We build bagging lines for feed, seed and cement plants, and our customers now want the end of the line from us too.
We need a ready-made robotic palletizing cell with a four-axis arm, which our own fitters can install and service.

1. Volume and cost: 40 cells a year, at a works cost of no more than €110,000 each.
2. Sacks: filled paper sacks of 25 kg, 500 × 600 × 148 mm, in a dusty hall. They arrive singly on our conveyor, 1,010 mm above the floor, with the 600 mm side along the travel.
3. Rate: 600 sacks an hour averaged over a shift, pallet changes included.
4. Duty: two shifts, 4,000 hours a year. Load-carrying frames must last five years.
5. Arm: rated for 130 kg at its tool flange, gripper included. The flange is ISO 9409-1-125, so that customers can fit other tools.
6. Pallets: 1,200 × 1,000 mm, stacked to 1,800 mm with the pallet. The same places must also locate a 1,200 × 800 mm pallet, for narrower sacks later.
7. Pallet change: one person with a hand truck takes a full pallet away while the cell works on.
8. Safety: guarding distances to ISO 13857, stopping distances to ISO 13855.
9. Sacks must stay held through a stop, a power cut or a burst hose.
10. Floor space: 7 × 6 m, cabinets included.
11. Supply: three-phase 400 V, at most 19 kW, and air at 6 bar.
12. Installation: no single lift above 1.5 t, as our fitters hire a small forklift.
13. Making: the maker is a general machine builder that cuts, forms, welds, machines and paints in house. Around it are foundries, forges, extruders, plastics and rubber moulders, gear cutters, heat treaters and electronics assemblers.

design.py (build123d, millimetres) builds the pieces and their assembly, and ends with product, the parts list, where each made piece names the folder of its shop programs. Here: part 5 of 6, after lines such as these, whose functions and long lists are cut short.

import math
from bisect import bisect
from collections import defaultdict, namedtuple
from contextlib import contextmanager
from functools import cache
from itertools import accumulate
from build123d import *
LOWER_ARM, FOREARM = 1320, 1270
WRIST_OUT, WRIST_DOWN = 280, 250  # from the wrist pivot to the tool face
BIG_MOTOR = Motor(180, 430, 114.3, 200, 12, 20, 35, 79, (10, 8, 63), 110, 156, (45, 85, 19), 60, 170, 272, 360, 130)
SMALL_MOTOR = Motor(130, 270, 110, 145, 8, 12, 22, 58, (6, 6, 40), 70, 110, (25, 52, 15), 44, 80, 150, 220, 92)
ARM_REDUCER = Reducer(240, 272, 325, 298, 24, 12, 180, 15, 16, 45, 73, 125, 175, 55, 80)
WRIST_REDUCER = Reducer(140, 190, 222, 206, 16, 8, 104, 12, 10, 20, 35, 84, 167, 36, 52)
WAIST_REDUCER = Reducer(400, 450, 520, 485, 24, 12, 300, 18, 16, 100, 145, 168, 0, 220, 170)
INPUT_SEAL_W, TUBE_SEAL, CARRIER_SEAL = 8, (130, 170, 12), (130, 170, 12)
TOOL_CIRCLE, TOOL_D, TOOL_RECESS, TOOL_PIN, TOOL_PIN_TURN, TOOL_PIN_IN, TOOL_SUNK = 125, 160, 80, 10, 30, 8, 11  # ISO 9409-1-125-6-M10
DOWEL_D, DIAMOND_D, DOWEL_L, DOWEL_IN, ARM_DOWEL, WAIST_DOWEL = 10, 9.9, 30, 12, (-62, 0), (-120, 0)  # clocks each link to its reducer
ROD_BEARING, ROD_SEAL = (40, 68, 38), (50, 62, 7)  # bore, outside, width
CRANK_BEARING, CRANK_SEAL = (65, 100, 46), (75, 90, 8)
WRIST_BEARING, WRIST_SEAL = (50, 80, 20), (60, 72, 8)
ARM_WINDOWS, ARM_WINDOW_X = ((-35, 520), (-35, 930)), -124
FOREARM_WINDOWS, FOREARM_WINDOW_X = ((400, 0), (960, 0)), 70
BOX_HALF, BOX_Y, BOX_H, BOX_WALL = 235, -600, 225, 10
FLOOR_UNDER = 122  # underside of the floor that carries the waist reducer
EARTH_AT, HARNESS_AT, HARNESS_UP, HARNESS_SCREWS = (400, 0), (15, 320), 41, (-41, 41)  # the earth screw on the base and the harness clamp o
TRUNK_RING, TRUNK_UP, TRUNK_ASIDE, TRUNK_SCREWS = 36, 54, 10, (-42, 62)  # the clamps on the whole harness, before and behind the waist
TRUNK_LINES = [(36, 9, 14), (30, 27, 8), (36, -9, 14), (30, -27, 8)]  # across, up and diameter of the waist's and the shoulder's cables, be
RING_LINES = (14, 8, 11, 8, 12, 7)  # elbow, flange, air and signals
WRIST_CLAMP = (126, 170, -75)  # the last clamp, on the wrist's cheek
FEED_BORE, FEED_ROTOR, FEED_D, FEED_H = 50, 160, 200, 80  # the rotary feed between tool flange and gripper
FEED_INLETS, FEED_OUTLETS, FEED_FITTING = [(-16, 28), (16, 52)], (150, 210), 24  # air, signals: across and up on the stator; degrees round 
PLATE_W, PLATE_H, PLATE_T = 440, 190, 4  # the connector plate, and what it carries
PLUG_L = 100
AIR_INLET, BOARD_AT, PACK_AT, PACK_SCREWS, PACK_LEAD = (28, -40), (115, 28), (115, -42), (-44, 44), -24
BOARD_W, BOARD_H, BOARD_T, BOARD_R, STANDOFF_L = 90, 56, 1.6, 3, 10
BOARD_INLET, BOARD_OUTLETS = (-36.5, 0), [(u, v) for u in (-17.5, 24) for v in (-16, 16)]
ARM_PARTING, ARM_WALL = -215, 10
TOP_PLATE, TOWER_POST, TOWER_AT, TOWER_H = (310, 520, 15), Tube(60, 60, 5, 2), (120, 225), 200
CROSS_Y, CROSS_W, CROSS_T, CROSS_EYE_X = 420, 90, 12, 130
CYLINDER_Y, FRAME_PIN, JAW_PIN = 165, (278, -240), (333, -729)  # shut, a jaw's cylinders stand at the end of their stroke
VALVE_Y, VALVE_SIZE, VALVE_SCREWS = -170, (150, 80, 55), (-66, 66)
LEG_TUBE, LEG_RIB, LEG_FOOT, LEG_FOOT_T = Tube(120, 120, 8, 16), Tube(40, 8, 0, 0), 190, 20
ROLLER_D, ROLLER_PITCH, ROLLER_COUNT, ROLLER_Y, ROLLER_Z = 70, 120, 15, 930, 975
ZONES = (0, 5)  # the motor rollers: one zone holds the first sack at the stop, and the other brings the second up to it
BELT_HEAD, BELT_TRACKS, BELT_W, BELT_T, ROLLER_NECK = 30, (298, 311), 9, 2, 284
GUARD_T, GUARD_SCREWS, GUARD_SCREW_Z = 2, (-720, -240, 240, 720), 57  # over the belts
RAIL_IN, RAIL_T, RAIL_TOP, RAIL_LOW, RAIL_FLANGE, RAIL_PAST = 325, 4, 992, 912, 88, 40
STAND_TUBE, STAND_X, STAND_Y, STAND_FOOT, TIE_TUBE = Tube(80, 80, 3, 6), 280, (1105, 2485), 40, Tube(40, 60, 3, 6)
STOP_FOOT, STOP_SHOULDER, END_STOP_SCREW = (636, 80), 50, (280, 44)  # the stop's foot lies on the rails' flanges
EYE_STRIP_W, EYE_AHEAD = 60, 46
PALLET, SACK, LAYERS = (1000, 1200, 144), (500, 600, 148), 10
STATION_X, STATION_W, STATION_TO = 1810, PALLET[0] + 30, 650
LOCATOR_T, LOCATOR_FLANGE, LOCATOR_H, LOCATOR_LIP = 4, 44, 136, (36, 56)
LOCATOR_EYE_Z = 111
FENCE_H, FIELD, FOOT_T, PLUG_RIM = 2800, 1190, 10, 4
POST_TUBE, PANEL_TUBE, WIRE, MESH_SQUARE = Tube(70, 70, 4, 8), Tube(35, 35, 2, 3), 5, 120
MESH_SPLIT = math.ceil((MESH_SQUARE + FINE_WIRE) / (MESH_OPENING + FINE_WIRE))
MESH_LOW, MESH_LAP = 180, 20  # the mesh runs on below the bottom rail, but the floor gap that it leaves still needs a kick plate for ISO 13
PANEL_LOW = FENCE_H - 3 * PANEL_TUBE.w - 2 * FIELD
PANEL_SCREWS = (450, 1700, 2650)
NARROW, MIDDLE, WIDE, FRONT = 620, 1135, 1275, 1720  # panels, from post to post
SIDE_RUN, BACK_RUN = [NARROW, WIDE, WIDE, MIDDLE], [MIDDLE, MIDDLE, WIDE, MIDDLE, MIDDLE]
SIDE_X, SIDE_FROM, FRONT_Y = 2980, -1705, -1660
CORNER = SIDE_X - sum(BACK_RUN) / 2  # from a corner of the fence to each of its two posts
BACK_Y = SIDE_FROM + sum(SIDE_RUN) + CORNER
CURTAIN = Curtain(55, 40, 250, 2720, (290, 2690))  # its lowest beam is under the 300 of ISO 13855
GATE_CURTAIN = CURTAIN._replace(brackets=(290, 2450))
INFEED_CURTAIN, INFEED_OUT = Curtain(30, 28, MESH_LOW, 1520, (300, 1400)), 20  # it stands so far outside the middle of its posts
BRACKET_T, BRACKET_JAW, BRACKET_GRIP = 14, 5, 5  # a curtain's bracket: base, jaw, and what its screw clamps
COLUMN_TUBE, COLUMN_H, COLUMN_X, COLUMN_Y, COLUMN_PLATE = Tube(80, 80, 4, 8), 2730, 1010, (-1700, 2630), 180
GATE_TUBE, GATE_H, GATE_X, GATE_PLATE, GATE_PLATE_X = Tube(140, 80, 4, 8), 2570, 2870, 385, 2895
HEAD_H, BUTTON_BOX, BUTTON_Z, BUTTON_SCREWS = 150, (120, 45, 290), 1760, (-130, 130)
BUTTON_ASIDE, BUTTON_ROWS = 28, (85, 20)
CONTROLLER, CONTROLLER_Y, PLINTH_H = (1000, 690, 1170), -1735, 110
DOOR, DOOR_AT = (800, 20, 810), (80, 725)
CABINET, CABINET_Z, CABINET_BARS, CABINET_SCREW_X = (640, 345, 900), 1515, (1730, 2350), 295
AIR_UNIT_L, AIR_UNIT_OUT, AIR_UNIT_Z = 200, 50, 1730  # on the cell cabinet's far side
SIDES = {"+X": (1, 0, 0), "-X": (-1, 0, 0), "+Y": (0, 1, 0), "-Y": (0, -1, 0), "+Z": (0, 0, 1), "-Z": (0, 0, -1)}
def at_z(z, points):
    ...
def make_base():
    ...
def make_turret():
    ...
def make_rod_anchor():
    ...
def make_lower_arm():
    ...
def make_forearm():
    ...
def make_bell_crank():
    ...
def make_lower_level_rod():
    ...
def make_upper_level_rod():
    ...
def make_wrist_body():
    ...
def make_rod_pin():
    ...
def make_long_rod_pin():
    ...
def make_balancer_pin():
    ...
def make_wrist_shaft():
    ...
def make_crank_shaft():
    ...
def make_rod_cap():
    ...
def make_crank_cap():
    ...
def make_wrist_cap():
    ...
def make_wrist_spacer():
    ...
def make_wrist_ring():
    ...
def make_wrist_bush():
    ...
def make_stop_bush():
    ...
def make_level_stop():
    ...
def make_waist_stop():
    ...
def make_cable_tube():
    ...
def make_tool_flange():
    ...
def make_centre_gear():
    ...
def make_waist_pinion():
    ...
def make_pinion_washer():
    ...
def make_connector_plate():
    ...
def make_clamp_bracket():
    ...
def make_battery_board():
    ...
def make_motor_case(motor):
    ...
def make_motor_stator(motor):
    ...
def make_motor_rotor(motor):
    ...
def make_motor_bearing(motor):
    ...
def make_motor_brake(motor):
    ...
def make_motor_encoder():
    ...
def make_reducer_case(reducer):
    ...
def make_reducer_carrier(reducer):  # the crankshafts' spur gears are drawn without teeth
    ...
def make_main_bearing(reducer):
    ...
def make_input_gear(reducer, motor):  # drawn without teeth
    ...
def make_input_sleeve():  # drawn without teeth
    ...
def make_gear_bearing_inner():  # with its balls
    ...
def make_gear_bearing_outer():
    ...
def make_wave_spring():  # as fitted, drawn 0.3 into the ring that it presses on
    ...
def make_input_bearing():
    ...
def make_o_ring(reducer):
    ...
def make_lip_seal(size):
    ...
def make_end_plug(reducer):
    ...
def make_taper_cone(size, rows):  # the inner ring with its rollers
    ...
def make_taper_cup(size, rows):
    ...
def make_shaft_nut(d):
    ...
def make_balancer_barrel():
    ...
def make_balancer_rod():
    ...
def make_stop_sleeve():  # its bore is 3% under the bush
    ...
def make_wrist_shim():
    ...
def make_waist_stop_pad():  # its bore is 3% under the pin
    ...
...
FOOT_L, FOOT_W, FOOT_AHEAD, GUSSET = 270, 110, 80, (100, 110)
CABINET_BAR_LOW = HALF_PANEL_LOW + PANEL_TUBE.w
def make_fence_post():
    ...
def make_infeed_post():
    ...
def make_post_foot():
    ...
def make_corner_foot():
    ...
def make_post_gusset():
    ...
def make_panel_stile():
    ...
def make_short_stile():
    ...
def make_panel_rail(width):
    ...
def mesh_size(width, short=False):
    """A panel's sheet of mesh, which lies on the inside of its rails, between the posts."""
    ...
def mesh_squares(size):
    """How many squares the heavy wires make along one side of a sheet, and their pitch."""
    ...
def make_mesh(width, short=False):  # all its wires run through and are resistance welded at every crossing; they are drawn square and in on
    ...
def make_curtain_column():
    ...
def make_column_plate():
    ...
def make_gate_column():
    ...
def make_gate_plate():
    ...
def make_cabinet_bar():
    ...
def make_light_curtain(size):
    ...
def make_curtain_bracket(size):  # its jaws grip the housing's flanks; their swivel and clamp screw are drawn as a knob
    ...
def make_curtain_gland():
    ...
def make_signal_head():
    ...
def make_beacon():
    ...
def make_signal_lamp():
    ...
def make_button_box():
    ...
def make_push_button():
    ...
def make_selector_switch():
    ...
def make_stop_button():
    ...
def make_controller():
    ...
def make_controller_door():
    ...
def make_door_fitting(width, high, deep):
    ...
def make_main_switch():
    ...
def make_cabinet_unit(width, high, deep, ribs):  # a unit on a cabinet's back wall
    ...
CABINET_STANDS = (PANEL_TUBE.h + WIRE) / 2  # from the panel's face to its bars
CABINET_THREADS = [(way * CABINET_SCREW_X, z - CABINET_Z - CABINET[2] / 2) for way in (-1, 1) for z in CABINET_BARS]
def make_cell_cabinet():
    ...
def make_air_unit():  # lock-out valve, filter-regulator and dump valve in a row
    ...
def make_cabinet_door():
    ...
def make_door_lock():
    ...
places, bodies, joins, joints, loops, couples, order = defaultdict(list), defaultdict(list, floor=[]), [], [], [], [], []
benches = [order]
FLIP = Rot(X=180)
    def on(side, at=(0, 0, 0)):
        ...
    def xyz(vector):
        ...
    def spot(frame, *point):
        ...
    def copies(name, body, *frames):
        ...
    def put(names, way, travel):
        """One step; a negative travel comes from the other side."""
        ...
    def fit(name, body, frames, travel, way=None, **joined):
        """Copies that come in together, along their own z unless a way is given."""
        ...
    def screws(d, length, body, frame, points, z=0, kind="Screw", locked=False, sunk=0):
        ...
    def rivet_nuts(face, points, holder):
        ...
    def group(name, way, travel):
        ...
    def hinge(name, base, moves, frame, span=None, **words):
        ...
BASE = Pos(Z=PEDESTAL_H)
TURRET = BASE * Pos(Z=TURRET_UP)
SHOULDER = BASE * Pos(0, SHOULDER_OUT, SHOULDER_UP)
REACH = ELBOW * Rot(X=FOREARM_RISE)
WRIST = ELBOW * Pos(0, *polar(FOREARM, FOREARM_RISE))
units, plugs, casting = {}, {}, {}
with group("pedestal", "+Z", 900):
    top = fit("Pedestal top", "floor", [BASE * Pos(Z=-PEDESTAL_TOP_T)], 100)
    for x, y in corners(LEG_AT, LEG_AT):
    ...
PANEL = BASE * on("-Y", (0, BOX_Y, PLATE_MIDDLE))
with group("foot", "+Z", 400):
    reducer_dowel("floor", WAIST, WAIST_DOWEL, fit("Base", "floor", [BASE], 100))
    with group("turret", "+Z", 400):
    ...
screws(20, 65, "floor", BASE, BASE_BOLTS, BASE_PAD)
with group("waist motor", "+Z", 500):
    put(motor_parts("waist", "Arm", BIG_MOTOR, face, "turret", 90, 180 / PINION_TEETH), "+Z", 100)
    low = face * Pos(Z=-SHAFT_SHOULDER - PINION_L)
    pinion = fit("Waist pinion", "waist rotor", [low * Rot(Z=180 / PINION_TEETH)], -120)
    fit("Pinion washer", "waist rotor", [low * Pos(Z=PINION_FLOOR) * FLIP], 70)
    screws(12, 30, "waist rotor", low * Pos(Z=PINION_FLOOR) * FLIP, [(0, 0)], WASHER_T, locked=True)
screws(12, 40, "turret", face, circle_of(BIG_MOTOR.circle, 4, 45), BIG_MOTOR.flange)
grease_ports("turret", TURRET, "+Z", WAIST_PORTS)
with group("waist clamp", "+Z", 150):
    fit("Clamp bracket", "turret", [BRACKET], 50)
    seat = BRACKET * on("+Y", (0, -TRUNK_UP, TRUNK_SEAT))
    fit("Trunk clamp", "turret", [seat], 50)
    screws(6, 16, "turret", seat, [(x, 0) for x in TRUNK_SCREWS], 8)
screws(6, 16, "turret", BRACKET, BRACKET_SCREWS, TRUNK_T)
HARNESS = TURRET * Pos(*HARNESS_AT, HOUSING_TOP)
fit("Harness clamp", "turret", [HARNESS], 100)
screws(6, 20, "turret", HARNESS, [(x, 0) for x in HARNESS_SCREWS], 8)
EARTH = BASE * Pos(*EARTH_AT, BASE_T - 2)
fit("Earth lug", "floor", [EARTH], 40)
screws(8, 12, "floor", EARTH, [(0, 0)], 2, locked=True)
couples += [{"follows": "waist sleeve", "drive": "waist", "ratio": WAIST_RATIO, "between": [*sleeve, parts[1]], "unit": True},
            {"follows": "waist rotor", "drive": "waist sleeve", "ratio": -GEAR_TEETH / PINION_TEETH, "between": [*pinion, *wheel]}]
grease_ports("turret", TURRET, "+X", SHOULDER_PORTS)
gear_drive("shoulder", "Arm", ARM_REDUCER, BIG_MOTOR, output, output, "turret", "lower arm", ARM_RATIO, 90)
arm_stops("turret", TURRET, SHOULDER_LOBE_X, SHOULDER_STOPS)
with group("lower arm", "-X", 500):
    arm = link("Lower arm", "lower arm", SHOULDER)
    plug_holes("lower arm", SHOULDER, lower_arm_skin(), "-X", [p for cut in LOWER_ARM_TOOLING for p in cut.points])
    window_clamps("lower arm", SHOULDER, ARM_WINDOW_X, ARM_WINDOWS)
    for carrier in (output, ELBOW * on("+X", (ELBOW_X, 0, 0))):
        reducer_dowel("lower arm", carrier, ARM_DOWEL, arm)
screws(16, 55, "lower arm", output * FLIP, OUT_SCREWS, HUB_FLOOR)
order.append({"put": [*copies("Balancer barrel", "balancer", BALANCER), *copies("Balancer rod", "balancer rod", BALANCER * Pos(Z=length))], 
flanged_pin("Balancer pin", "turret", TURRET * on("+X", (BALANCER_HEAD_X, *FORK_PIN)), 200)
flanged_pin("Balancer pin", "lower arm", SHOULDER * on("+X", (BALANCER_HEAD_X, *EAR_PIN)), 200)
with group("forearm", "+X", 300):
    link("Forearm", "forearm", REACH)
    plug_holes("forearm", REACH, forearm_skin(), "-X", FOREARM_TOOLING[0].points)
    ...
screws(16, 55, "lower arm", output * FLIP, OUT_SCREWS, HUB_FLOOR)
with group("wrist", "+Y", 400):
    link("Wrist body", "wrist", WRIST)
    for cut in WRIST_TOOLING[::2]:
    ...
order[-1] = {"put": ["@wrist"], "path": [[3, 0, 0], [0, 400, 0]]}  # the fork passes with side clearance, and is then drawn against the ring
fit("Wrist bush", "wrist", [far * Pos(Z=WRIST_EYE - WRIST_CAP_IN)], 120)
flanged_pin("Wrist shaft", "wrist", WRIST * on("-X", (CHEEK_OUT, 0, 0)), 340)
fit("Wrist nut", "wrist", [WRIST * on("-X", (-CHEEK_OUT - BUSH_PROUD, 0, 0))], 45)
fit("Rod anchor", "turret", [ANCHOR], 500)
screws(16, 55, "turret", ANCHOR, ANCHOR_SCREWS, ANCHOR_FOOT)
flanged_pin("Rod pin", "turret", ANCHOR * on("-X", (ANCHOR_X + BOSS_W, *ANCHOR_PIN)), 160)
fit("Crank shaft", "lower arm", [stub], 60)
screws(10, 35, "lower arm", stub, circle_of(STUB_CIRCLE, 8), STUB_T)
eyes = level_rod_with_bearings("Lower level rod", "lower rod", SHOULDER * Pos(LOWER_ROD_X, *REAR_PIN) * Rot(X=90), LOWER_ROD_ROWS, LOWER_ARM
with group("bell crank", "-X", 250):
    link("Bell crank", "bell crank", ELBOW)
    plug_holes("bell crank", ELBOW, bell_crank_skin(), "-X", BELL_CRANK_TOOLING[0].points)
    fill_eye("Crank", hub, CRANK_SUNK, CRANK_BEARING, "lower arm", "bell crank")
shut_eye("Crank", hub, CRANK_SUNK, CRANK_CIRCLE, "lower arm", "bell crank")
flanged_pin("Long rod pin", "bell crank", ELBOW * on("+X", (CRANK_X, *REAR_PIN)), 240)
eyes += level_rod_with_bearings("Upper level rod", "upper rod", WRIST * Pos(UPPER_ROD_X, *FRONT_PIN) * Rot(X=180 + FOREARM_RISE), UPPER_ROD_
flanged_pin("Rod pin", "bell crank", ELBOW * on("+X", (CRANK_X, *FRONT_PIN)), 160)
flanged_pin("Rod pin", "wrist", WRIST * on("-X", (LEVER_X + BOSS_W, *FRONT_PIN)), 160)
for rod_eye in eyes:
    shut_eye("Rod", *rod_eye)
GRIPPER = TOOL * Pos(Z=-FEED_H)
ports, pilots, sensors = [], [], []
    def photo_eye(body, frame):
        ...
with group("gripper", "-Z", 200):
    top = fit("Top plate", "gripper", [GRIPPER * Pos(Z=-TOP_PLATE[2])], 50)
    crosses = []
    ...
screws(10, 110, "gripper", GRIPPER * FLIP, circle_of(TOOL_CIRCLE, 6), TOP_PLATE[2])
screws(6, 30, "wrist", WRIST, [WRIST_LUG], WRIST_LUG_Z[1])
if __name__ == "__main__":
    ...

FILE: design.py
    # Conveyor: the first roller of each zone holds a motor, and short belts lead from each roller to the next.
    STOP, NEAR_RAIL = Pos(0, STOP_FACE, RAIL_LOW + RAIL_T), Pos(RAIL_IN, CONVEYOR_Y, RAIL_LOW) * Rot(Z=-90)

    with group("conveyor", "+Z", 300):
        rail = fit("Conveyor rail", "floor", [NEAR_RAIL], 100)
        far_legs = []
        for y in STAND_Y:
            leg = fit("Conveyor leg", "floor", [Pos(STAND_X, y, STAND_FOOT)], -100, weld=rail)
            fit("Levelling foot", "floor", [Pos(STAND_X, y)], -60, press=leg)
            tie = fit("Conveyor tie", "floor", [on("+X", (STAND_TUBE.w / 2 - STAND_X, y, RAIL_LOW - 50))], -100, weld=leg)
            far_legs += fit("Conveyor leg", "floor", [Pos(-STAND_X, y, STAND_FOOT)], 100, "-X", weld=tie)
            fit("Levelling foot", "floor", [Pos(-STAND_X, y)], -60, press=far_legs[-1:])
        far_rail = fit("Conveyor rail", "floor", [Pos(-RAIL_IN, CONVEYOR_Y, RAIL_LOW) * Rot(Z=90)], 100, weld=far_legs)
        strip = Pos(0, TAIL_EYE_Y, RAIL_LOW + RAIL_T)
        fit("Eye strip", "floor", [strip], 100, weld=rail + far_rail)
        fit("End stop", "floor", [STOP], 150)
        screws(8, 16, "floor", STOP, [(way * END_STOP_SCREW[0], END_STOP_SCREW[1]) for way in (1, -1)], RAIL_T, "Button screw", locked=True)
        fit("Nut M8", "floor", [STOP * Pos(way * END_STOP_SCREW[0], END_STOP_SCREW[1], -RAIL_T) * FLIP for way in (1, -1)], 20)
        sack_eyes = [photo_eye("floor", seat * on("-Z")) for seat in (STOP * Pos(Y=EYE_AHEAD), strip)]
        rollers = []
        for k, y in enumerate(ROLLERS):
            axis, name, kind = on("+X", (0, CONVEYOR_Y + y, ROLLER_Z)), f"roller {k + 1}", "Motor roller" if k in ZONES else "Roller"
            rollers.append([*copies(f"{kind} axle", "floor", axis), *copies(f"{kind} tube", name, axis)])
            put(rollers[-1], "+Z", 100)
            hinge(name, "floor", name, axis)
        for k, y in enumerate(ROLLERS[1:]):
            if k + 1 in ZONES:
                continue
            loop = copies("Roller belt", "floor", on("+X", (BELT_TRACKS[k % 2], CONVEYOR_Y + y - ROLLER_PITCH / 2, ROLLER_Z)))
            benches[-1].append({"put": loop, "in_place": "threaded"})
            couples.append({"follows": f"roller {k + 2}", "drive": f"roller {k + 1}", "between": [rollers[k + 1][1], rollers[k][1]], "belt": loop[0]})
        for side in ("+X", "-X"):
            screws(8, 16, "floor", Pos(0, CONVEYOR_Y, ROLLER_Z) * on(side), [(y, 0) for y in ROLLERS], RAIL_IN + RAIL_T, "Button screw", locked=True)
        fit("Belt guard", "floor", [NEAR_RAIL * Pos(X=GUARD_AT)], 120)
        screws(4, 6, "floor", NEAR_RAIL * on("+Y", (0, RAIL_T + GUARD_T, GUARD_SCREW_Z)), [(x, 0) for x in GUARD_SCREWS], locked=True)
    DRIVEN = [f"roller {k + 1}" for k in ZONES]
    units.update(zip(DRIVEN, (rollers[k] for k in ZONES)))

    # The two pallet stations.
    station_eyes = {}
    for way in (-1, 1):
        back = Pos(way * STATION_X, STATION_TO)
        with group(f"station {way:+}", "+Z", 300):
            wall = fit("Locator back", "floor", [back], 300)
            for turn in (-1, 1):
                side = back * Pos(turn * STATION_W / 2, LOCATOR_T - STATION_L / 2) * Rot(Z=-90 * turn)
                fit("Locator side", "floor", [side], 100, side * on("+Y"), weld=wall)
            station_eyes[way] = photo_eye("floor", back * on("+Y", LOCATOR_EYE))
        middle = back * Pos(Y=-PALLET[1] / 2 - 2)
        pallet = fit("Pallet", "floor", [middle], 300)
    fit("Sack stack", "floor", [middle * Pos(Z=PALLET[2])], 100, rests=pallet)

    # Fence: each run is a start, a heading and its panels; posts, feet and panels are MAG weldments.
    posts = {}

    def fence_post(frame, shared=None, name="Fence post", gusset=0):
        """A post that stands on a plate of its own, or on one that it shares; its gusset is turned by so many degrees, if it has one."""
        foot = shared or fit("Post foot", "floor", [frame * Pos(Y=FOOT_AHEAD)], 50)
        post = fit(name, "floor", [frame * Pos(Z=FOOT_T)], 100, weld=foot)
        if gusset is not None:
            side = frame * Rot(Z=gusset)
            fit("Post gusset", "floor", [side * on("+X", (-FOOT_T / 2, POST_TUBE.h / 2, FOOT_T))], 150, side * on("+Y"), weld=post + foot)
        fit("Post cap", "floor", [frame * Pos(Z=FENCE_H - PLUG_RIM)], 50, press=post)
        posts[post[0]] = frame.position

    def post_at(point):
        return [min(posts, key=lambda name: (posts[name] - Vector(point)).length)]

    def fence_panel(frame, width, short):
        bar, face = PANEL_TUBE.w, frame * Pos(Y=-(POST_TUBE.h + PANEL_TUBE.h) / 2)
        low, stile = (HALF_PANEL_LOW, "Short stile") if short else (PANEL_LOW, "Panel stile")
        levels = [low + k * (FIELD + bar) for k in range(3 - short)]
        heights, back = PANEL_SCREWS[1:] if short else PANEL_SCREWS[::2], face * on("-Y", (0, PANEL_TUBE.h / 2, 0))
        for along, u in ((0, bar / 2), (width, width - bar / 2)):
            rivet_nuts(back, [(u, z) for z in heights], post_at(spot(frame, along, 0, 0)))
        with group(f"panel {len(order)}", frame * on("-Y"), 150):
            first = fit(stile, "floor", [face * Pos(bar / 2, 0, low)], 50)
            rails = fit(f"Panel rail {width}", "floor", [face * on("+X", (bar, 0, z + bar / 2)) for z in levels], 100, weld=first)
            fit(stile, "floor", [face * Pos(width - bar / 2, 0, low)], 100, face * on("+X"), weld=rails)
            middle = (width / 2, (bar + WIRE) / 2, FENCE_H - bar + MESH_LAP - mesh_size(width, short)[1] / 2)
            fit(f"Mesh {width}" + " short" * short, "floor", [face * on("-Y", middle)], -60, weld=rails)

            if width == FRONT:
                fit("Cabinet bar", "floor", [face * Pos(width / 2 + way * CABINET_SCREW_X, (WIRE + LEG_RIB.h) / 2, CABINET_BAR_LOW) for way in (-1, 1)], 60, "-Y", weld=rails[1:])
        screws(8, 16, "floor", back, [(u, z) for u in (bar / 2, width - bar / 2) for z in heights], PANEL_TUBE.wall, "Button screw", locked=True, sunk=PANEL_TUBE.h)

    def light_curtain(face, column, kind="Curtain", name="Light curtain", size=CURTAIN):
        """In two brackets on the face of a column, with the frame's z looking along the beams."""
        foot, seats = face * Pos(0, size.low, BRACKET_T), [(0, z) for z in size.brackets]
        rivet_nuts(face, seats, column)
        brackets = fit(f"{kind} bracket", "floor", [face * Pos(at) for at in seats], 60)
        screws(8, 16, "floor", face, seats, BRACKET_GRIP, "Button screw", locked=True, sunk=size.deep)
        bar = copies(name, "floor", foot)
        put([*bar, *copies(f"{kind} gland", "floor", foot * on("-Y", (0, 0, size.deep / 2)))], foot, 100)
        joins.extend([*bar, bracket, "clamp"] for bracket in brackets)
        return [("floor", spot(foot, 0, z, size.deep / 2)) for z in (-120, 0)]

    def wall(size, at, side):
        return Pos(at) * Plane((SIDES[side][0] * size.w / 2, SIDES[side][1] * size.h / 2, 0), Vector(0, 0, 1).cross(Vector(SIDES[side])), SIDES[side]).location

    curtains, gates, buttons = defaultdict(list), {}, {}
    for way, outward, inward in ((1, "+X", "-X"), (-1, "-X", "+X")):
        at = (way * GATE_X, COLUMN_Y[0])
        foot = fit("Gate plate", "floor", [Pos(way * GATE_PLATE_X, COLUMN_Y[0])], 50)
        column = fit("Gate column", "floor", [Pos(*at, FOOT_T)], 100, weld=foot)
        fence_post(Pos(way * SIDE_X, SIDE_FROM) * Rot(Z=90 * way), foot, gusset=None)
        head, box = Pos(*at, GATE_H), wall(GATE_TUBE, at, "-Y") * Pos(Y=BUTTON_Z)
        lid = copies("Signal head", "floor", head)
        put([*lid, *copies("Beacon", "floor", head * Pos(Z=HEAD_H)), *copies("Signal lamp", "floor", head * on("-Y", (0, -GATE_TUBE.h / 2, HEAD_H / 2)))], "+Z", 100)
        joins.append([*lid, *column, "press"])
        front = box * Pos(Z=BUTTON_BOX[1])
        rivet_nuts(box, [(0, z) for z in BUTTON_SCREWS], column)
        put([*copies("Button box", "floor", box), *copies("Push button", "floor", *(front * Pos(-BUTTON_ASIDE, v) for v in BUTTON_ROWS)),
             *copies("Selector switch", "floor", *(front * Pos(BUTTON_ASIDE, v) for v in BUTTON_ROWS)), *copies("Stop button", "floor", front * Pos(Y=-75))], box, 100)
        screws(8, 45, "floor", box, [(0, z) for z in BUTTON_SCREWS], PANEL_TUBE.h, "Button screw")
        buttons[way] = [("floor", spot(box, 0, -BUTTON_BOX[2] / 2 - below, 12)) for below in (150, 0)]
        gates[way] = light_curtain(wall(GATE_TUBE, at, inward), column, size=GATE_CURTAIN)
        for y, turn, sides in zip(COLUMN_Y, (45 - 45 * way, 225 - 45 * way), ((outward, "+Y"), ("-Y",))):
            at = (way * COLUMN_X, y)
            foot = fit("Column plate", "floor", [Pos(at)], 50)
            column = fit("Curtain column", "floor", [Pos(*at, FOOT_T) * Rot(Z=turn)], 100, weld=foot)
            fit("Column cap", "floor", [Pos(*at, COLUMN_H - PLUG_RIM)], 50, press=column)
            curtains[way] += [light_curtain(wall(COLUMN_TUBE, at, side), column) for side in sides]
    for way in (1, -1):
        foot = fit("Corner foot", "floor", [Pos(way * SIDE_X, BACK_Y) * Rot(Z=225 - 45 * way)], 50)
        fence_post(Pos(way * SIDE_X, BACK_Y - CORNER) * Rot(Z=90 * way), foot, gusset=90 * way)
        fence_post(Pos(way * (SIDE_X - CORNER), BACK_Y) * Rot(Z=180), foot, gusset=-90 * way)
    for start, heading, widths in (((SIDE_X, SIDE_FROM), 90, SIDE_RUN), ((sum(BACK_RUN) / 2, BACK_Y), 180, BACK_RUN),
                                   ((-SIDE_X, SIDE_FROM + sum(SIDE_RUN)), 270, SIDE_RUN[::-1]), ((-FRONT / 2, FRONT_Y), 0, [FRONT])):
        frames = [Pos(start) * Rot(Z=heading) * Pos(X=along) for along in (0, *accumulate(widths))]
        for frame in frames[1:-1] if heading else frames:
            fence_post(frame, name="Infeed post" if heading == 180 and abs(frame.position.X) < WIDE else "Fence post")
        for frame, width in zip(frames, widths):
            fence_panel(frame, width, heading == 180 and width == WIDE)
    # The sacks come in under the short panel, through a curtain of their own
    infeed = {way: light_curtain(wall(POST_TUBE, (way * WIDE / 2, BACK_Y + INFEED_OUT), side), post_at((way * WIDE / 2, BACK_Y)), "Infeed", "Infeed curtain", INFEED_CURTAIN)
              for way, side in ((1, "-X"), (-1, "+X"))}

    # Cabinets.
    stand = Pos(Y=CONTROLLER_Y)
    front, inside = stand * on("-Y", (0, -CONTROLLER[1], 0)), stand * on("-Y", (0, -6, 0))
    leaf = front * Pos(*DOOR_AT, DOOR[1])
    put([*copies("Controller", "floor", stand), *copies("Controller door", "floor", front * Pos(DOOR_AT)), *copies("Door handle", "floor", leaf * Pos(-190, 340)),
         *copies("Door latch", "floor", leaf * Pos(-340, -50)), *copies("Door hinge", "floor", *(front * Pos(DOOR_AT[0] + DOOR[0] / 2 + 10, DOOR_AT[1] + v) for v in (-330, 350))),
         *copies("Main switch", "floor", front * Pos(-390, 1075)), *copies("Servo drive", "floor", *(inside * Pos(150 * k - 380, 850) for k in range(4))),
         *copies("Motion computer", "floor", inside * Pos(320, 850)), *copies("Contactor and filter", "floor", inside * Pos(-200, 380)),
         *copies("Brake supply", "floor", inside * Pos(250, 380)), *copies("Safety board", "floor", inside * Pos(320, 570))], "-Y", 300)
    CELL = on("-Y", (0, FRONT_Y - POST_TUBE.h / 2 - PANEL_TUBE.h, CABINET_Z + CABINET[2] / 2))
    AIR_UNIT = on("+X", (CABINET[0] / 2, CELL.position.Y - CABINET[1] / 2, AIR_UNIT_Z))
    put([*copies("Cell cabinet", "floor", CELL), *copies("Cabinet door", "floor", CELL * Pos(Z=CABINET[1])),
         *copies("Cabinet lock", "floor", *(CELL * Pos(-250, v, CABINET[1] + DOOR[1]) for v in (-320, 320))), *copies("Logic controller", "floor", CELL * Pos(0, 250, 3)),
         *copies("Safety controller", "floor", CELL * Pos(-60, 60, 3)), *copies("Safety contactor", "floor", *(CELL * Pos(u, 60, 3) for u in (140, 195))),
         *copies("Roller drive", "floor", *(CELL * Pos(u, -90, 3) for u in (-70, 70))), *copies("Cell supply", "floor", CELL * Pos(0, -250, 3)), *copies("Air unit", "floor", AIR_UNIT)], "-Y", 300)
    screws(8, 25, "floor", CELL * Pos(Z=-CABINET_STANDS) * FLIP, [(u, -v) for u, v in CABINET_THREADS], LEG_RIB.h, sunk=PANEL_TUBE.h)

    # ------------------------------------------------------------ cables and hoses
    cables = []
    POWER, DATA, AIR, FIELD_LEAD = "#6f1016 plastic", "#8c1a20 plastic", "#c5ccd3 plastic", "#e4e5e6 plastic"

    def bends(body, frame, *points, radius=0):
        return [(body, spot(frame, *point), radius) for point in points]

    def cable(d, finish, *legs):
        """Straight runs through corners (body, point[, radius]), each rounded by four diameters or its own radius."""
        stops = [(*corner, 0)[:3] for leg in legs for corner in leg]
        runs = [b[1] - a[1] for a, b in zip(stops, stops[1:])]
        through = [(stops[0][0], stops[0][1], runs[0])]
        for k, ((body, at, radius), before, after) in enumerate(zip(stops[1:], runs, runs[1:])):
            room = min(before.length * (0.5 if k else 0.95), after.length * (0.5 if k < len(runs) - 2 else 0.95))
            back = min((radius or 4 * d) * math.tan(math.radians(before.get_angle(after)) / 2), room)
            through += [(body, at - before.normalized() * back, before), (body, at + after.normalized() * back, after)]
        through.append((stops[-1][0], stops[-1][1], runs[-1]))
        apart = [through[0], *(b for a, b in zip(through, through[1:]) if (b[1] - a[1]).length > 1)]
        cables.append({"d": d, "finish": finish, "through": [[body, xyz(at), xyz(way.normalized())] for body, at, way in apart]})

    def strand(trunk, seat):
        """The corners of one cable of a bundle, which keeps its place in the bundle through every bend."""
        ways = [(b[1] - a[1]).normalized() for a, b in zip(trunk, trunk[1:])]
        found, aside = [], Vector(seat)
        for (body, at, radius), before, after in zip(trunk, [ways[0], *ways], [*ways, ways[-1]]):
            mitre = aside - before * (aside.dot(before + after) / before.dot(before + after))
            found.append((body, at + mitre, radius))
            aside = mitre - after * mitre.dot(after)
        return found

    # The harness: from the sockets up the waist tube, through both hollow links and past the wrist pivot. It is clamped under the base's floor, twice on the turret,
    # at all four windows and on the wrist, so that it flexes only between clamps, and nowhere at a plug.
    WAY_Z, ARM_INSIDE, FOREARM_INSIDE, BESIDE = FLOOR_UNDER - TRUNK_UP, ARM_PARTING, -15, 200
    (low_y, low_z), (high_y, high_z) = ARM_WINDOWS
    (first_y, _), (last_y, _) = FOREARM_WINDOWS
    to_turret = [*bends("floor", BASE, (0, -430, WAY_Z), (0, 0, WAY_Z)), *bends("turret", TURRET, (0, 0, 325))]
    to_elbow = [*to_turret, *bends("turret", HARNESS, (0, -310, HARNESS_UP), (0, 110, HARNESS_UP)), *bends("turret", HARNESS, (285, 110, HARNESS_UP), radius=130),
                *bends("lower arm", SHOULDER, (300, low_y, low_z), radius=130), *bends("lower arm", SHOULDER, (ARM_INSIDE, low_y, low_z), (ARM_INSIDE, high_y, high_z)),
                *bends("lower arm", SHOULDER, (BESIDE, high_y, high_z), radius=100)]
    trunk = [*to_elbow, *bends("forearm", REACH, (BESIDE, -20, -190), (BESIDE, first_y, 0), (FOREARM_INSIDE, first_y, 0), (FOREARM_INSIDE, first_y + 150, -70)),
             *bends("forearm", REACH, (FOREARM_INSIDE, last_y, 0), (BESIDE, last_y, 0), (BESIDE, FOREARM, 0)),
             *bends("wrist", WRIST * Pos(WRIST_CLAMP), (HARNESS_UP + 12, -100, 8), (HARNESS_UP, -50, 0), (HARNESS_UP, 65, 0))]
    seats_in_trunk = [(u, 0, v) for u, v, _ in trunk_places()]
    beside_ring, ring_places = seats_in_trunk[:len(TRUNK_LINES)], seats_in_trunk[len(TRUNK_LINES):]
    *POWER_SOCKETS, DATA_SOCKET = SOCKET_SEATS

    def from_socket(socket, pin):
        return bends("floor", socket, (0, pin, -20), (0, pin, -90))

    ways_to = {"waist": [(beside_ring[0], 3, bends("turret", TURRET, (55, -9, 420))), (beside_ring[1], 3, bends("turret", TURRET, (40, -30, 480)))],
               "shoulder": [(beside_ring[2], 3, bends("turret", TURRET, (120, 120, 370))), (beside_ring[3], 3, bends("turret", TURRET, (100, 135, 330)))],
               "elbow": [(ring_places[k], len(to_elbow) - 1, bends("lower arm", SHOULDER, (x, high_y, high_z), radius=120)) for k, x in ((0, 384), (1, 468))],
               "flange": [(ring_places[k], len(trunk), bends("wrist", WRIST, (x, WRIST_OUT, 10))) for k, x in ((2, 175), (3, 200))]}
    for k, (axis, pair) in enumerate(ways_to.items()):
        for which, (seat, along, tail) in enumerate(pair):
            socket, finish = (DATA_SOCKET, DATA) if which else (POWER_SOCKETS[k // 2], POWER)
            cable(trunk_places()[2 * k + which][2], finish, from_socket(socket, 27 - 18 * k if which else 18 - 36 * (k % 2)), strand(trunk, seat)[:along], tail, plugs[axis][which])

    # Air and the gripper's signals plug into the rotary feed on the wrist, and go on from its rotor to the valves.
    starts = bends("floor", PANEL, (*AIR_INLET, PLATE_T - 22), (*AIR_INLET, -100)), from_socket(DATA_SOCKET, -36)
    for d, seat, start, (y, z), (u, v), aside in zip(RING_LINES[4:], ring_places[4:], starts, FEED_INLETS, FEED_PORTS, (0, 22)):
        x, y_in = FEED_D / 2 + FEED_FITTING, VALVE_Y + aside
        cable(d, AIR, start, strand(trunk, seat), bends("wrist", GRIPPER, (x + 65, y, FEED_H + 70), (x + 65, y, z), (x, y, z)))
        cable(d, AIR, bends("gripper", GRIPPER, (u, v, 0), (u, v, -80), (aside - 145, y_in + 80, -80), (aside - 145, y_in, -30), (18 - VALVE_SIZE[0] / 2, y_in, -30)))
    for body, frame, mouths in ports:
        x, y, _ = (GRIPPER.inverse() * frame).position
        side, end = round(x / FRAME_PIN[0]), math.copysign(1, y)
        for k, (out, _, z) in enumerate(mouths):
            u, v, level = 36 * side + 14 * k - 7, VALVE_Y + 20 * end, -125 - 24 * k
            across = [(130 * side, y + 12 * k - 6, level), ((440 + 50 * k) * side, y + 12 * k - 6, level)] if side else [(u, 0.62 * y, level), (110 * end, 0.8 * y, level)]
            cable(8, AIR, bends("gripper", GRIPPER, (u, v, -TOP_PLATE[2] - VALVE_SIZE[2]), (u, v, level), *across), bends(body, frame, (out + 65, 0, z), (out, 0, z)))
    for ends in pilots:
        cable(4, AIR, ends)
    for end, eye in zip((1, -1), sensors):
        v = VALVE_Y + end * VALVE_SIZE[1] / 2
        cable(5, AIR, bends("gripper", GRIPPER, (40 * end, v, -30), (40 * end, v + 30 * end, -30), (40 * end, 0.66 * CROSS_Y * end, -60), (CROSS_EYE_X * end, 0.8 * CROSS_Y * end, -80)), eye)

    # The encoders' backup: pack to board, and board to the four encoder pairs in the data socket.
    cable(3, POWER, bends("floor", PACK, (PACK_LEAD, 0, 0), (PACK_LEAD, 0, -60)), bends("floor", BOARD, (*BOARD_INLET, 50), (*BOARD_INLET, BOARD_T + 7)))
    for k, at in enumerate(BOARD_OUTLETS):
        cable(3, DATA, bends("floor", BOARD, (*at, BOARD_T + 7), (*at, 55 + 5 * k)), bends("floor", DATA_SOCKET, (12, 27 - 18 * k, -60 - 5 * k), (12, 27 - 18 * k, -20)))

    # On the floor: the plant's supplies come up beside the controller and under the pedestal; leads go round the pallet gates, not across them.
    def floor(*points):
        return bends("floor", Pos(), *points)

    cable(26, FIELD_LEAD, floor((CONTROLLER[0] / 2 + 130, CONTROLLER_Y - 60, 0), (CONTROLLER[0] / 2 + 130, CONTROLLER_Y - 60, 250), (CONTROLLER[0] / 2, CONTROLLER_Y - 60, 250)))
    air_x, air_y, _ = spot(AIR_UNIT, 0, 0, AIR_UNIT_OUT)
    near, far = air_y - AIR_UNIT_L / 2, air_y + AIR_UNIT_L / 2
    cable(12, AIR, floor((air_x + 80, FRONT_Y + 20, 0), (air_x + 80, FRONT_Y + 20, AIR_UNIT_Z), (air_x + 80, near - 60, AIR_UNIT_Z), (air_x, near - 60, AIR_UNIT_Z), (air_x, near, AIR_UNIT_Z)))
    cable(12, AIR, floor((air_x, far, AIR_UNIT_Z), (air_x, FRONT_Y + 20, AIR_UNIT_Z), (air_x, FRONT_Y + 20, 12), (air_x, FRONT_Y + 400, 12), (AIR_INLET[0], BOX_Y - 110, 6)),
          bends("floor", PANEL, (*AIR_INLET, 110), (*AIR_INLET, PLATE_T + 22)))

    def under_the_fence(x, d):
        return floor((x, CONTROLLER_Y, 145), (x, CONTROLLER_Y + 150, 145), (x, CONTROLLER_Y + 380, d / 2))

    for k, (d, socket) in enumerate(zip((20, 20, 16), SOCKET_SEATS)):
        cable(d, FIELD_LEAD, under_the_fence(40 * k - 80, d), floor((socket.position.X, BOX_Y - PLATE_T - 220, d / 2)), bends("floor", socket, (0, 0, 220), (0, 0, PLUG_L)))
    x = EARTH_AT[0] + 70
    cable(7, "#8fae2a plastic", under_the_fence(x, 7), floor((x, EARTH_AT[1], 3.5)), bends("floor", EARTH, (70, 0, 7), (30, 0, 7)))
    for x in (200, 230):
        cable(12, FIELD_LEAD, floor((x, CONTROLLER_Y - 40, CONTROLLER[2]), (x, CONTROLLER_Y - 40, CABINET_Z)))
    LEAD, LANE_X, NEAR_Y, LANE_Y, FAR_X = 6, 540, FRONT_Y + 320, 2380, 2700
    _, FRONT_PITCH = mesh_squares(mesh_size(FRONT)[0])

    def field_lead(way, k, turns, *legs):
        """Lead k of a side, from the cell cabinet through the mesh and along the floor, for so many turns of its lane."""
        opening, place = divmod(k, 3)  # three leads to an opening, clear of its wires
        x, gap = way * (FRONT_PITCH * (1 + (opening + 0.5) / MESH_SPLIT) + 10 * (place - 1)), 10 * k
        lane = [(x, NEAR_Y - gap), (way * (LANE_X + gap), NEAR_Y - gap), (way * (LANE_X + gap), LANE_Y - gap), (way * (FAR_X - gap), LANE_Y - gap)]
        cable(LEAD, FIELD_LEAD, floor((x, CELL.position.Y, 1640), (x, FRONT_Y, 1640), (x, FRONT_Y, LEAD / 2), *at_z(LEAD / 2, lane[:turns])), *legs)

    def up_to(end):
        """From over a column's floor plate straight up to a device."""
        return [("floor", Vector(end[0][1].X, end[0][1].Y, 60)), end[-1]]

    for way in (1, -1):
        outward, inward, far = curtains[way]
        field_lead(way, 8, 1, floor((way * COLUMN_X, NEAR_Y - 80, LEAD / 2)), up_to(inward))
        field_lead(way, 7, 1, floor((outward[0][1].X, NEAR_Y - 70, LEAD / 2)), up_to(outward))
        field_lead(way, 6, 2, floor((way * (LANE_X + 60), STATION_TO + 200, LEAD / 2), (way * STATION_X, STATION_TO + 200, LEAD / 2), (way * STATION_X, STATION_TO + 130, LOCATOR_EYE_Z)),
                   station_eyes[way][1:])
        for k, end in ((5, gates[way]), (4, buttons[way])):
            field_lead(way, k, 4, floor((way * (FAR_X - 10 * k), end[0][1].Y + 120, LEAD / 2)), floor((way * (FAR_X - 10 * k), end[0][1].Y, 30)), up_to(end))
        field_lead(way, 3, 3, floor((way * COLUMN_X, LANE_Y - 30, LEAD / 2)), up_to(far))
        field_lead(way, 2, 2, floor((way * (LANE_X + 20), BACK_Y - 120, LEAD / 2)), up_to(infeed[way]))
        top = Pos(way * GATE_X, COLUMN_Y[0] - GATE_TUBE.h / 2)
        cable(LEAD, "black plastic", bends("floor", top, (30, -12, BUTTON_Z + BUTTON_BOX[2] / 2), (30, -12, GATE_H + 20), (30, 0, GATE_H + 20)))
    for k, (eye, first) in enumerate(zip(sack_eyes, ZONES)):
        y, lane = eye[0][1].Y, LANE_X + 10 * k
        field_lead(1, k, 2, floor((lane, y, LEAD / 2), (0, y, LEAD / 2)), eye[1:])
        y = CONVEYOR_Y + ROLLERS[first]
        field_lead(-1, k, 2, floor((-lane, y, LEAD / 2), (-RAIL_IN - 60, y, LEAD / 2), (-RAIL_IN - 60, y, ROLLER_Z), (-RAIL_IN - RAIL_T - 4.4, y, ROLLER_Z)))

    # ------------------------------------------------------------ the cell
    def placed(piece, name):
        return [frame * piece for frame in places[name]]

    assembly = Compound(children=[
        *placed(make_pedestal_top(), "Pedestal top"),  # Pedestal top
        *placed(make_pedestal_leg(), "Pedestal leg"),  # Pedestal leg
        *placed(make_leg_rib(), "Leg rib"),  # Leg rib
        *placed(make_leg_foot(), "Leg foot"),  # Leg foot
        *placed(make_base(), "Base"),  # Base
        *placed(make_turret(), "Turret"),  # Turret
        *placed(make_lower_arm(), "Lower arm"),  # Lower arm
        *placed(make_forearm(), "Forearm"),  # Forearm
        *placed(make_wrist_body(), "Wrist body"),  # Wrist body
        *placed(make_tool_flange(), "Tool flange"),  # Tool flange
        *placed(make_rod_anchor(), "Rod anchor"),  # Rod anchor
        *placed(make_bell_crank(), "Bell crank"),  # Bell crank

        *placed(make_lower_level_rod(), "Lower level rod"),  # Lower level rod
        *placed(make_upper_level_rod(), "Upper level rod"),  # Upper level rod
        *placed(make_rod_pin(), "Rod pin"),  # Rod pin
        *placed(make_long_rod_pin(), "Long rod pin"),  # Long rod pin
        *placed(make_rod_cap(), "Rod cap"),  # Rod cap
        *placed(make_crank_shaft(), "Crank shaft"),  # Crank shaft
        *placed(make_crank_cap(), "Crank cap"),  # Crank cap
        *placed(make_wrist_shaft(), "Wrist shaft"),  # Wrist shaft
        *placed(make_wrist_cap(), "Wrist cap"),  # Wrist cap
        *placed(make_wrist_ring(), "Wrist ring"),  # Wrist ring
        *placed(make_wrist_bush(), "Wrist bush"),  # Wrist bush
        *placed(make_wrist_spacer(), "Wrist spacer"),  # Wrist spacer
        *placed(make_stop_bush(), "Stop bush"),  # Stop bush
        *placed(make_level_stop(), "Level stop"),  # Level stop
        *placed(make_balancer_pin(), "Balancer pin"),  # Balancer pin
        *placed(make_centre_gear(), "Centre gear"),  # Centre gear
        *placed(make_waist_pinion(), "Waist pinion"),  # Waist pinion
        *placed(make_pinion_washer(), "Pinion washer"),  # Pinion washer
        *placed(make_cable_tube(), "Cable tube"),  # Cable tube
        *placed(make_clamp_bracket(), "Clamp bracket"),  # Clamp bracket
        *placed(make_waist_stop(), "Waist stop"),  # Waist stop
        *placed(make_connector_plate(), "Connector plate"),  # Connector plate
        *placed(make_battery_board(), "Battery board"),  # Battery board
        *placed(make_motor_case(BIG_MOTOR), "Arm motor case"),  # Arm motor case
        *placed(make_motor_stator(BIG_MOTOR), "Arm motor stator"),  # Arm motor stator
        *placed(make_motor_rotor(BIG_MOTOR), "Arm motor rotor"),  # Arm motor rotor
        *placed(make_motor_bearing(BIG_MOTOR), "Arm motor bearing"),  # Arm motor bearing
        *placed(make_motor_brake(BIG_MOTOR), "Arm motor brake"),  # Arm motor brake
        *placed(make_motor_encoder(), "Arm motor encoder"),  # Arm motor encoder
        *placed(make_motor_case(SMALL_MOTOR), "Wrist motor case"),  # Wrist motor case
        *placed(make_motor_stator(SMALL_MOTOR), "Wrist motor stator"),  # Wrist motor stator
        *placed(make_motor_rotor(SMALL_MOTOR), "Wrist motor rotor"),  # Wrist motor rotor
        *placed(make_motor_bearing(SMALL_MOTOR), "Wrist motor bearing"),  # Wrist motor bearing
        *placed(make_motor_brake(SMALL_MOTOR), "Wrist motor brake"),  # Wrist motor brake
        *placed(make_motor_encoder(), "Wrist motor encoder"),  # Wrist motor encoder
        *placed(make_reducer_case(WAIST_REDUCER), "Waist reducer case"),  # Waist reducer case
        *placed(make_reducer_carrier(WAIST_REDUCER), "Waist reducer carrier"),  # Waist reducer carrier
        *placed(make_main_bearing(WAIST_REDUCER), "Waist main bearing"),  # Waist main bearing
        *placed(make_input_sleeve(), "Waist input sleeve"),  # Waist input sleeve
        *placed(make_input_bearing(), "Waist input bearing"),  # Waist input bearing
        *placed(make_gear_bearing_inner(), "Gear bearing inner"),  # Gear bearing inner
        *placed(make_gear_bearing_outer(), "Gear bearing outer"),  # Gear bearing outer
        *placed(make_wave_spring(), "Wave spring"),  # Wave spring
        *placed(make_o_ring(WAIST_REDUCER), "Waist O-ring"),  # Waist O-ring
        *placed(make_lip_seal(TUBE_SEAL), "Tube seal"),  # Tube seal
        *placed(make_lip_seal(CARRIER_SEAL), "Carrier seal"),  # Carrier seal
        *placed(make_reducer_case(ARM_REDUCER), "Arm reducer case"),  # Arm reducer case
        *placed(make_reducer_carrier(ARM_REDUCER), "Arm reducer carrier"),  # Arm reducer carrier
        *placed(make_main_bearing(ARM_REDUCER), "Arm main bearing"),  # Arm main bearing
        *placed(make_input_gear(ARM_REDUCER, BIG_MOTOR), "Arm input gear"),  # Arm input gear
        *placed(make_o_ring(ARM_REDUCER), "Arm O-ring"),  # Arm O-ring
        *placed(make_lip_seal((ARM_REDUCER.hub, ARM_REDUCER.seal, INPUT_SEAL_W)), "Arm input seal"),  # Arm input seal
        *placed(make_end_plug(ARM_REDUCER), "Arm end plug"),  # Arm end plug
        *placed(make_reducer_case(WRIST_REDUCER), "Wrist reducer case"),  # Wrist reducer case
        *placed(make_reducer_carrier(WRIST_REDUCER), "Wrist reducer carrier"),  # Wrist reducer carrier
        *placed(make_main_bearing(WRIST_REDUCER), "Wrist main bearing"),  # Wrist main bearing
        *placed(make_input_gear(WRIST_REDUCER, SMALL_MOTOR), "Wrist input gear"),  # Wrist input gear
        *placed(make_o_ring(WRIST_REDUCER), "Wrist O-ring"),  # Wrist O-ring
        *placed(make_lip_seal((WRIST_REDUCER.hub, WRIST_REDUCER.seal, INPUT_SEAL_W)), "Wrist input seal"),  # Wrist input seal
        *placed(make_end_plug(WRIST_REDUCER), "Wrist end plug"),  # Wrist end plug
        *placed(make_taper_cone(ROD_BEARING, 2), "Rod bearing cone"),  # Rod bearing cone
        *placed(make_taper_cup(ROD_BEARING, 2), "Rod bearing cup"),  # Rod bearing cup
        *placed(make_lip_seal(ROD_SEAL), "Rod seal"),  # Rod seal
        *placed(make_shaft_nut(ROD_BEARING[0]), "Rod nut"),  # Rod nut
        *placed(make_taper_cone(CRANK_BEARING, 2), "Crank bearing cone"),  # Crank bearing cone
        *placed(make_taper_cup(CRANK_BEARING, 2), "Crank bearing cup"),  # Crank bearing cup
        *placed(make_lip_seal(CRANK_SEAL), "Crank seal"),  # Crank seal
        *placed(make_shaft_nut(CRANK_BEARING[0]), "Crank nut"),  # Crank nut
        *placed(make_taper_cone(WRIST_BEARING, 1), "Wrist bearing cone"),  # Wrist bearing cone
        *placed(make_taper_cup(WRIST_BEARING, 1), "Wrist bearing cup"),  # Wrist bearing cup
        *placed(make_lip_seal(WRIST_SEAL), "Wrist seal"),  # Wrist seal
        *placed(make_shaft_nut(WRIST_BEARING[0]), "Wrist nut"),  # Wrist nut
        *placed(make_balancer_barrel(), "Balancer barrel"),  # Balancer barrel
        *placed(make_balancer_rod(), "Balancer rod"),  # Balancer rod
        *placed(make_waist_stop_pad(), "Waist stop pad"),  # Waist stop pad
        *placed(make_stop_sleeve(), "Stop sleeve"),  # Stop sleeve
        *placed(make_wrist_shim(), "Wrist shim"),  # Wrist shim
        *placed(make_grease_nipple(), "Grease nipple"),  # Grease nipple
        *placed(make_screw(6, 8), "Drain plug"),  # Drain plug
        *placed(make_screw(12, 16), "Waist drain plug"),  # Waist drain plug
        *placed(make_hole_plug(), "Hole plug"),  # Hole plug
        *placed(make_tube_liner(), "Tube liner"),  # Tube liner
        *placed(make_grommet(), "Grommet"),  # Grommet
        *placed(make_socket(), "Harness socket"),  # Harness socket
        *placed(make_harness_plug(), "Harness plug"),  # Harness plug
        *placed(make_socket(), "Data socket"),  # Data socket
        *placed(make_harness_plug(), "Data plug"),  # Data plug
        *placed(make_harness_clamp(), "Harness clamp"),  # Harness clamp
        *placed(make_trunk_clamp(), "Trunk clamp"),  # Trunk clamp
        *placed(make_earth_lug(), "Earth lug"),  # Earth lug
        *placed(make_air_inlet(), "Air inlet"),  # Air inlet
        *placed(make_inlet_nut(), "Inlet nut"),  # Inlet nut
        *placed(make_battery_pack(), "Battery pack"),  # Battery pack
        *placed(make_standoff(), "Standoff"),  # Standoff
        *placed(make_dowel(16, 50), "Base dowel"),  # Base dowel
        *placed(make_dowel(10, 36), "Anchor dowel"),  # Anchor dowel
        *placed(make_diamond_pin(DOWEL_L), "Reducer dowel"),  # Reducer dowel
        *placed(make_diamond_pin(TOOL_PIN_IN + DOWEL_IN), "Tool dowel"),  # Tool dowel
        *placed(make_top_plate(), "Top plate"),  # Top plate
        *placed(make_centring_boss(), "Centring boss"),  # Centring boss
        *placed(make_tower_post(), "Tower post"),  # Tower post
        *placed(make_cross_beam(), "Cross beam"),  # Cross beam
        *placed(make_long_beam(), "Long beam"),  # Long beam
        *placed(make_end_beam(), "End beam"),  # End beam
        *placed(make_cross_plate(), "Cross plate"),  # Cross plate
        *placed(make_jaw_lug(), "Jaw lug"),  # Jaw lug
        *placed(make_cylinder_lug(), "Cylinder lug"),  # Cylinder lug
        *placed(make_rod_lug(), "Rod lug"),  # Rod lug
        *placed(make_jaw_arm(), "Jaw arm"),  # Jaw arm
        *placed(make_jaw_beam(), "Jaw beam"),  # Jaw beam
        *placed(make_jaw_sheet(), "Jaw sheet"),  # Jaw sheet
        *placed(make_finger_bar(), "Finger bar"),  # Finger bar
        *placed(make_backing_strip(), "Backing strip"),  # Backing strip
        *placed(make_finger(), "Finger"),  # Finger
        *placed(make_top_pad(), "Top pad"),  # Top pad
        *placed(make_jaw_cylinder(), "Jaw cylinder"),  # Jaw cylinder
        *placed(make_jaw_piston(), "Jaw piston"),  # Jaw piston
        *placed(make_check_valve(), "Check valve"),  # Check valve
        *placed(make_pad_cylinder(), "Pad cylinder"),  # Pad cylinder
        *placed(make_pad_piston(), "Pad piston"),  # Pad piston
        *placed(make_guide_bush(), "Guide bush"),  # Guide bush
        *placed(make_guide_shaft(), "Guide shaft"),  # Guide shaft
        *placed(make_feed_rotor(), "Feed rotor"),  # Feed rotor
        *placed(make_feed_stator(), "Feed stator"),  # Feed stator
        *placed(make_valve_block(), "Valve block"),  # Valve block
        *placed(make_pivot_bush(), "Pivot bush"),  # Pivot bush
        *placed(make_shoulder_screw(), "Pivot screw"),  # Pivot screw
        *placed(make_pivot_nut(), "Pivot nut"),  # Pivot nut
        *placed(make_photo_eye(), "Photo-eye"),  # Photo-eye
        *placed(make_conveyor_rail(), "Conveyor rail"),  # Conveyor rail
        *placed(make_conveyor_leg(), "Conveyor leg"),  # Conveyor leg
        *placed(make_conveyor_tie(), "Conveyor tie"),  # Conveyor tie
        *placed(make_end_stop(), "End stop"),  # End stop
        *placed(make_eye_strip(), "Eye strip"),  # Eye strip
        *placed(make_belt_guard(), "Belt guard"),  # Belt guard
        *placed(make_levelling_foot(), "Levelling foot"),  # Levelling foot
        *placed(make_roller_axle(60), "Motor roller axle"),  # Motor roller axle
        *placed(make_roller_tube(), "Motor roller tube"),  # Motor roller tube
        *placed(make_roller_axle(), "Roller axle"),  # Roller axle
        *placed(make_roller_tube(), "Roller tube"),  # Roller tube
        *placed(make_roller_belt(), "Roller belt"),  # Roller belt
        *placed(make_locator_side(), "Locator side"),  # Locator side
        *placed(make_locator_back(), "Locator back"),  # Locator back
        *placed(make_pallet(), "Pallet"),  # Pallet
        *placed(make_sack_stack(), "Sack stack"),  # Sack stack
        *placed(make_fence_post(), "Fence post"),  # Fence post
        *placed(make_infeed_post(), "Infeed post"),  # Infeed post
        *placed(make_post_foot(), "Post foot"),  # Post foot
        *placed(make_corner_foot(), "Corner foot"),  # Corner foot
        *placed(make_post_gusset(), "Post gusset"),  # Post gusset
        *placed(make_tube_plug(POST_TUBE), "Post cap"),  # Post cap
        *placed(make_panel_stile(), "Panel stile"),  # Panel stile
        *placed(make_short_stile(), "Short stile"),  # Short stile
        *placed(make_panel_rail(NARROW), "Panel rail 620"),  # Panel rail 620
        *placed(make_panel_rail(MIDDLE), "Panel rail 1135"),  # Panel rail 1135
        *placed(make_panel_rail(WIDE), "Panel rail 1275"),  # Panel rail 1275
        *placed(make_panel_rail(FRONT), "Panel rail 1720"),  # Panel rail 1720

        *placed(make_mesh(NARROW), "Mesh 620"),  # Mesh 620
        *placed(make_mesh(MIDDLE), "Mesh 1135"),  # Mesh 1135
        *placed(make_mesh(WIDE), "Mesh 1275"),  # Mesh 1275
        *placed(make_mesh(WIDE, short=True), "Mesh 1275 short"),  # Mesh 1275 short
        *placed(make_mesh(FRONT), "Mesh 1720"),  # Mesh 1720
        *placed(make_curtain_column(), "Curtain column"),  # Curtain column
        *placed(make_column_plate(), "Column plate"),  # Column plate
        *placed(make_tube_plug(COLUMN_TUBE), "Column cap"),  # Column cap
        *placed(make_gate_column(), "Gate column"),  # Gate column
        *placed(make_gate_plate(), "Gate plate"),  # Gate plate
        *placed(make_light_curtain(CURTAIN), "Light curtain"),  # Light curtain
        *placed(make_curtain_gland(), "Curtain gland"),  # Curtain gland
        *placed(make_curtain_bracket(CURTAIN), "Curtain bracket"),  # Curtain bracket
        *placed(make_light_curtain(INFEED_CURTAIN), "Infeed curtain"),  # Infeed curtain
        *placed(make_curtain_gland(), "Infeed gland"),  # Infeed gland
        *placed(make_curtain_bracket(INFEED_CURTAIN), "Infeed bracket"),  # Infeed bracket
        *placed(make_signal_head(), "Signal head"),  # Signal head
        *placed(make_beacon(), "Beacon"),  # Beacon
        *placed(make_signal_lamp(), "Signal lamp"),  # Signal lamp
        *placed(make_button_box(), "Button box"),  # Button box
        *placed(make_push_button(), "Push button"),  # Push button
        *placed(make_selector_switch(), "Selector switch"),  # Selector switch
        *placed(make_stop_button(), "Stop button"),  # Stop button
        *placed(make_controller(), "Controller"),  # Controller
        *placed(make_controller_door(), "Controller door"),  # Controller door
        *placed(make_door_fitting(270, 64, 36), "Door handle"),  # Door handle
        *placed(make_door_fitting(44, 200, 20), "Door latch"),  # Door latch
        *placed(make_door_fitting(20, 80, 30), "Door hinge"),  # Door hinge
        *placed(make_main_switch(), "Main switch"),  # Main switch
        *placed(make_cabinet_unit(130, 420, 260, 1), "Servo drive"),  # Servo drive
        *placed(make_cabinet_unit(240, 320, 200, 4), "Motion computer"),  # Motion computer
        *placed(make_cabinet_unit(420, 220, 170, 4), "Contactor and filter"),  # Contactor and filter
        *placed(make_cabinet_unit(160, 130, 130, 2), "Brake supply"),  # Brake supply
        *placed(make_cabinet_unit(220, 120, 90, 3), "Safety board"),  # Safety board
        *placed(make_cell_cabinet(), "Cell cabinet"),  # Cell cabinet
        *placed(make_cabinet_door(), "Cabinet door"),  # Cabinet door
        *placed(make_door_lock(), "Cabinet lock"),  # Cabinet lock
        *placed(make_cabinet_unit(420, 110, 90, 6), "Logic controller"),  # Logic controller
        *placed(make_cabinet_unit(300, 110, 120, 8), "Safety controller"),  # Safety controller
        *placed(make_cabinet_unit(45, 80, 100, 1), "Safety contactor"),  # Safety contactor
        *placed(make_cabinet_unit(120, 70, 36, 2), "Roller drive"),  # Roller drive
        *placed(make_air_unit(), "Air unit"),  # Air unit
        *placed(make_cabinet_unit(360, 130, 130, 5), "Cell supply"),  # Cell supply
        *placed(make_cabinet_bar(), "Cabinet bar"),  # Cabinet bar
        *placed(make_screw(3, 6), "Screw M3x6"),  # Screw M3x6
        *placed(make_screw(4, 6), "Screw M4x6, thread lock"),  # Screw M4x6, thread lock
        *placed(make_screw(4, 10), "Screw M4x10"),  # Screw M4x10
        *placed(make_screw(4, 25), "Screw M4x25"),  # Screw M4x25
        *placed(make_screw(6, 16), "Screw M6x16"),  # Screw M6x16
        *placed(make_screw(6, 20), "Screw M6x20"),  # Screw M6x20
        *placed(make_screw(6, 30), "Screw M6x30"),  # Screw M6x30
        *placed(make_screw(8, 12), "Screw M8x12, thread lock"),  # Screw M8x12, thread lock
        *placed(make_screw(8, 16), "Screw M8x16, thread lock"),  # Screw M8x16, thread lock
        *placed(make_screw(8, 25), "Screw M8x25"),  # Screw M8x25
        *placed(make_screw(8, 30), "Screw M8x30"),  # Screw M8x30
        *placed(make_screw(8, 30), "Screw M8x30, thread lock"),  # Screw M8x30, thread lock
        *placed(make_screw(8, 40), "Screw M8x40"),  # Screw M8x40
        *placed(make_screw(10, 30), "Screw M10x30"),  # Screw M10x30
        *placed(make_screw(10, 35), "Screw M10x35"),  # Screw M10x35
        *placed(make_screw(10, 110), "Screw M10x110"),  # Screw M10x110
        *placed(make_screw(12, 30), "Screw M12x30, thread lock"),  # Screw M12x30, thread lock
        *placed(make_screw(12, 40), "Screw M12x40"),  # Screw M12x40
        *placed(make_screw(12, 50), "Screw M12x50"),  # Screw M12x50
        *placed(make_screw(12, 65), "Screw M12x65"),  # Screw M12x65
        *placed(make_screw(16, 55), "Screw M16x55"),  # Screw M16x55
        *placed(make_screw(20, 65), "Screw M20x65"),  # Screw M20x65
        *placed(make_screw(20, 80), "Screw M20x80"),  # Screw M20x80
        *placed(make_screw(20, 150), "Screw M20x150"),  # Screw M20x150
        *placed(make_button_screw(8, 16), "Button screw M8x16, thread lock"),  # Button screw M8x16, thread lock
        *placed(make_button_screw(8, 45), "Button screw M8x45"),  # Button screw M8x45
        *placed(make_button_screw(10, 20), "Button screw M10x20, thread lock"),  # Button screw M10x20, thread lock
        *placed(make_nut(), "Nut M8"),  # Nut M8
        *placed(make_rivet_nut(), "Rivet nut"),  # Rivet nut
    ])

    RED, BLACK, PALE, GREY, DARK = "#a01820 paint", "#161616 paint", "#c9cdd0 paint", "#8e9193 paint", "#45484a paint"
    IRON, CAST_ALLOY, STEEL, TEMPERED, ALLOY = "ductile iron", "aluminium A356", "mild steel S235", "alloy steel 42CrMo4", "aluminium 6061-T6"
    SATIN = "#cfd3d6 paint"

    def made(material, finish, *names):
        return {name: {"folder": name.lower().replace(" ", "_"), "material": material, "finish": finish} for name in names}
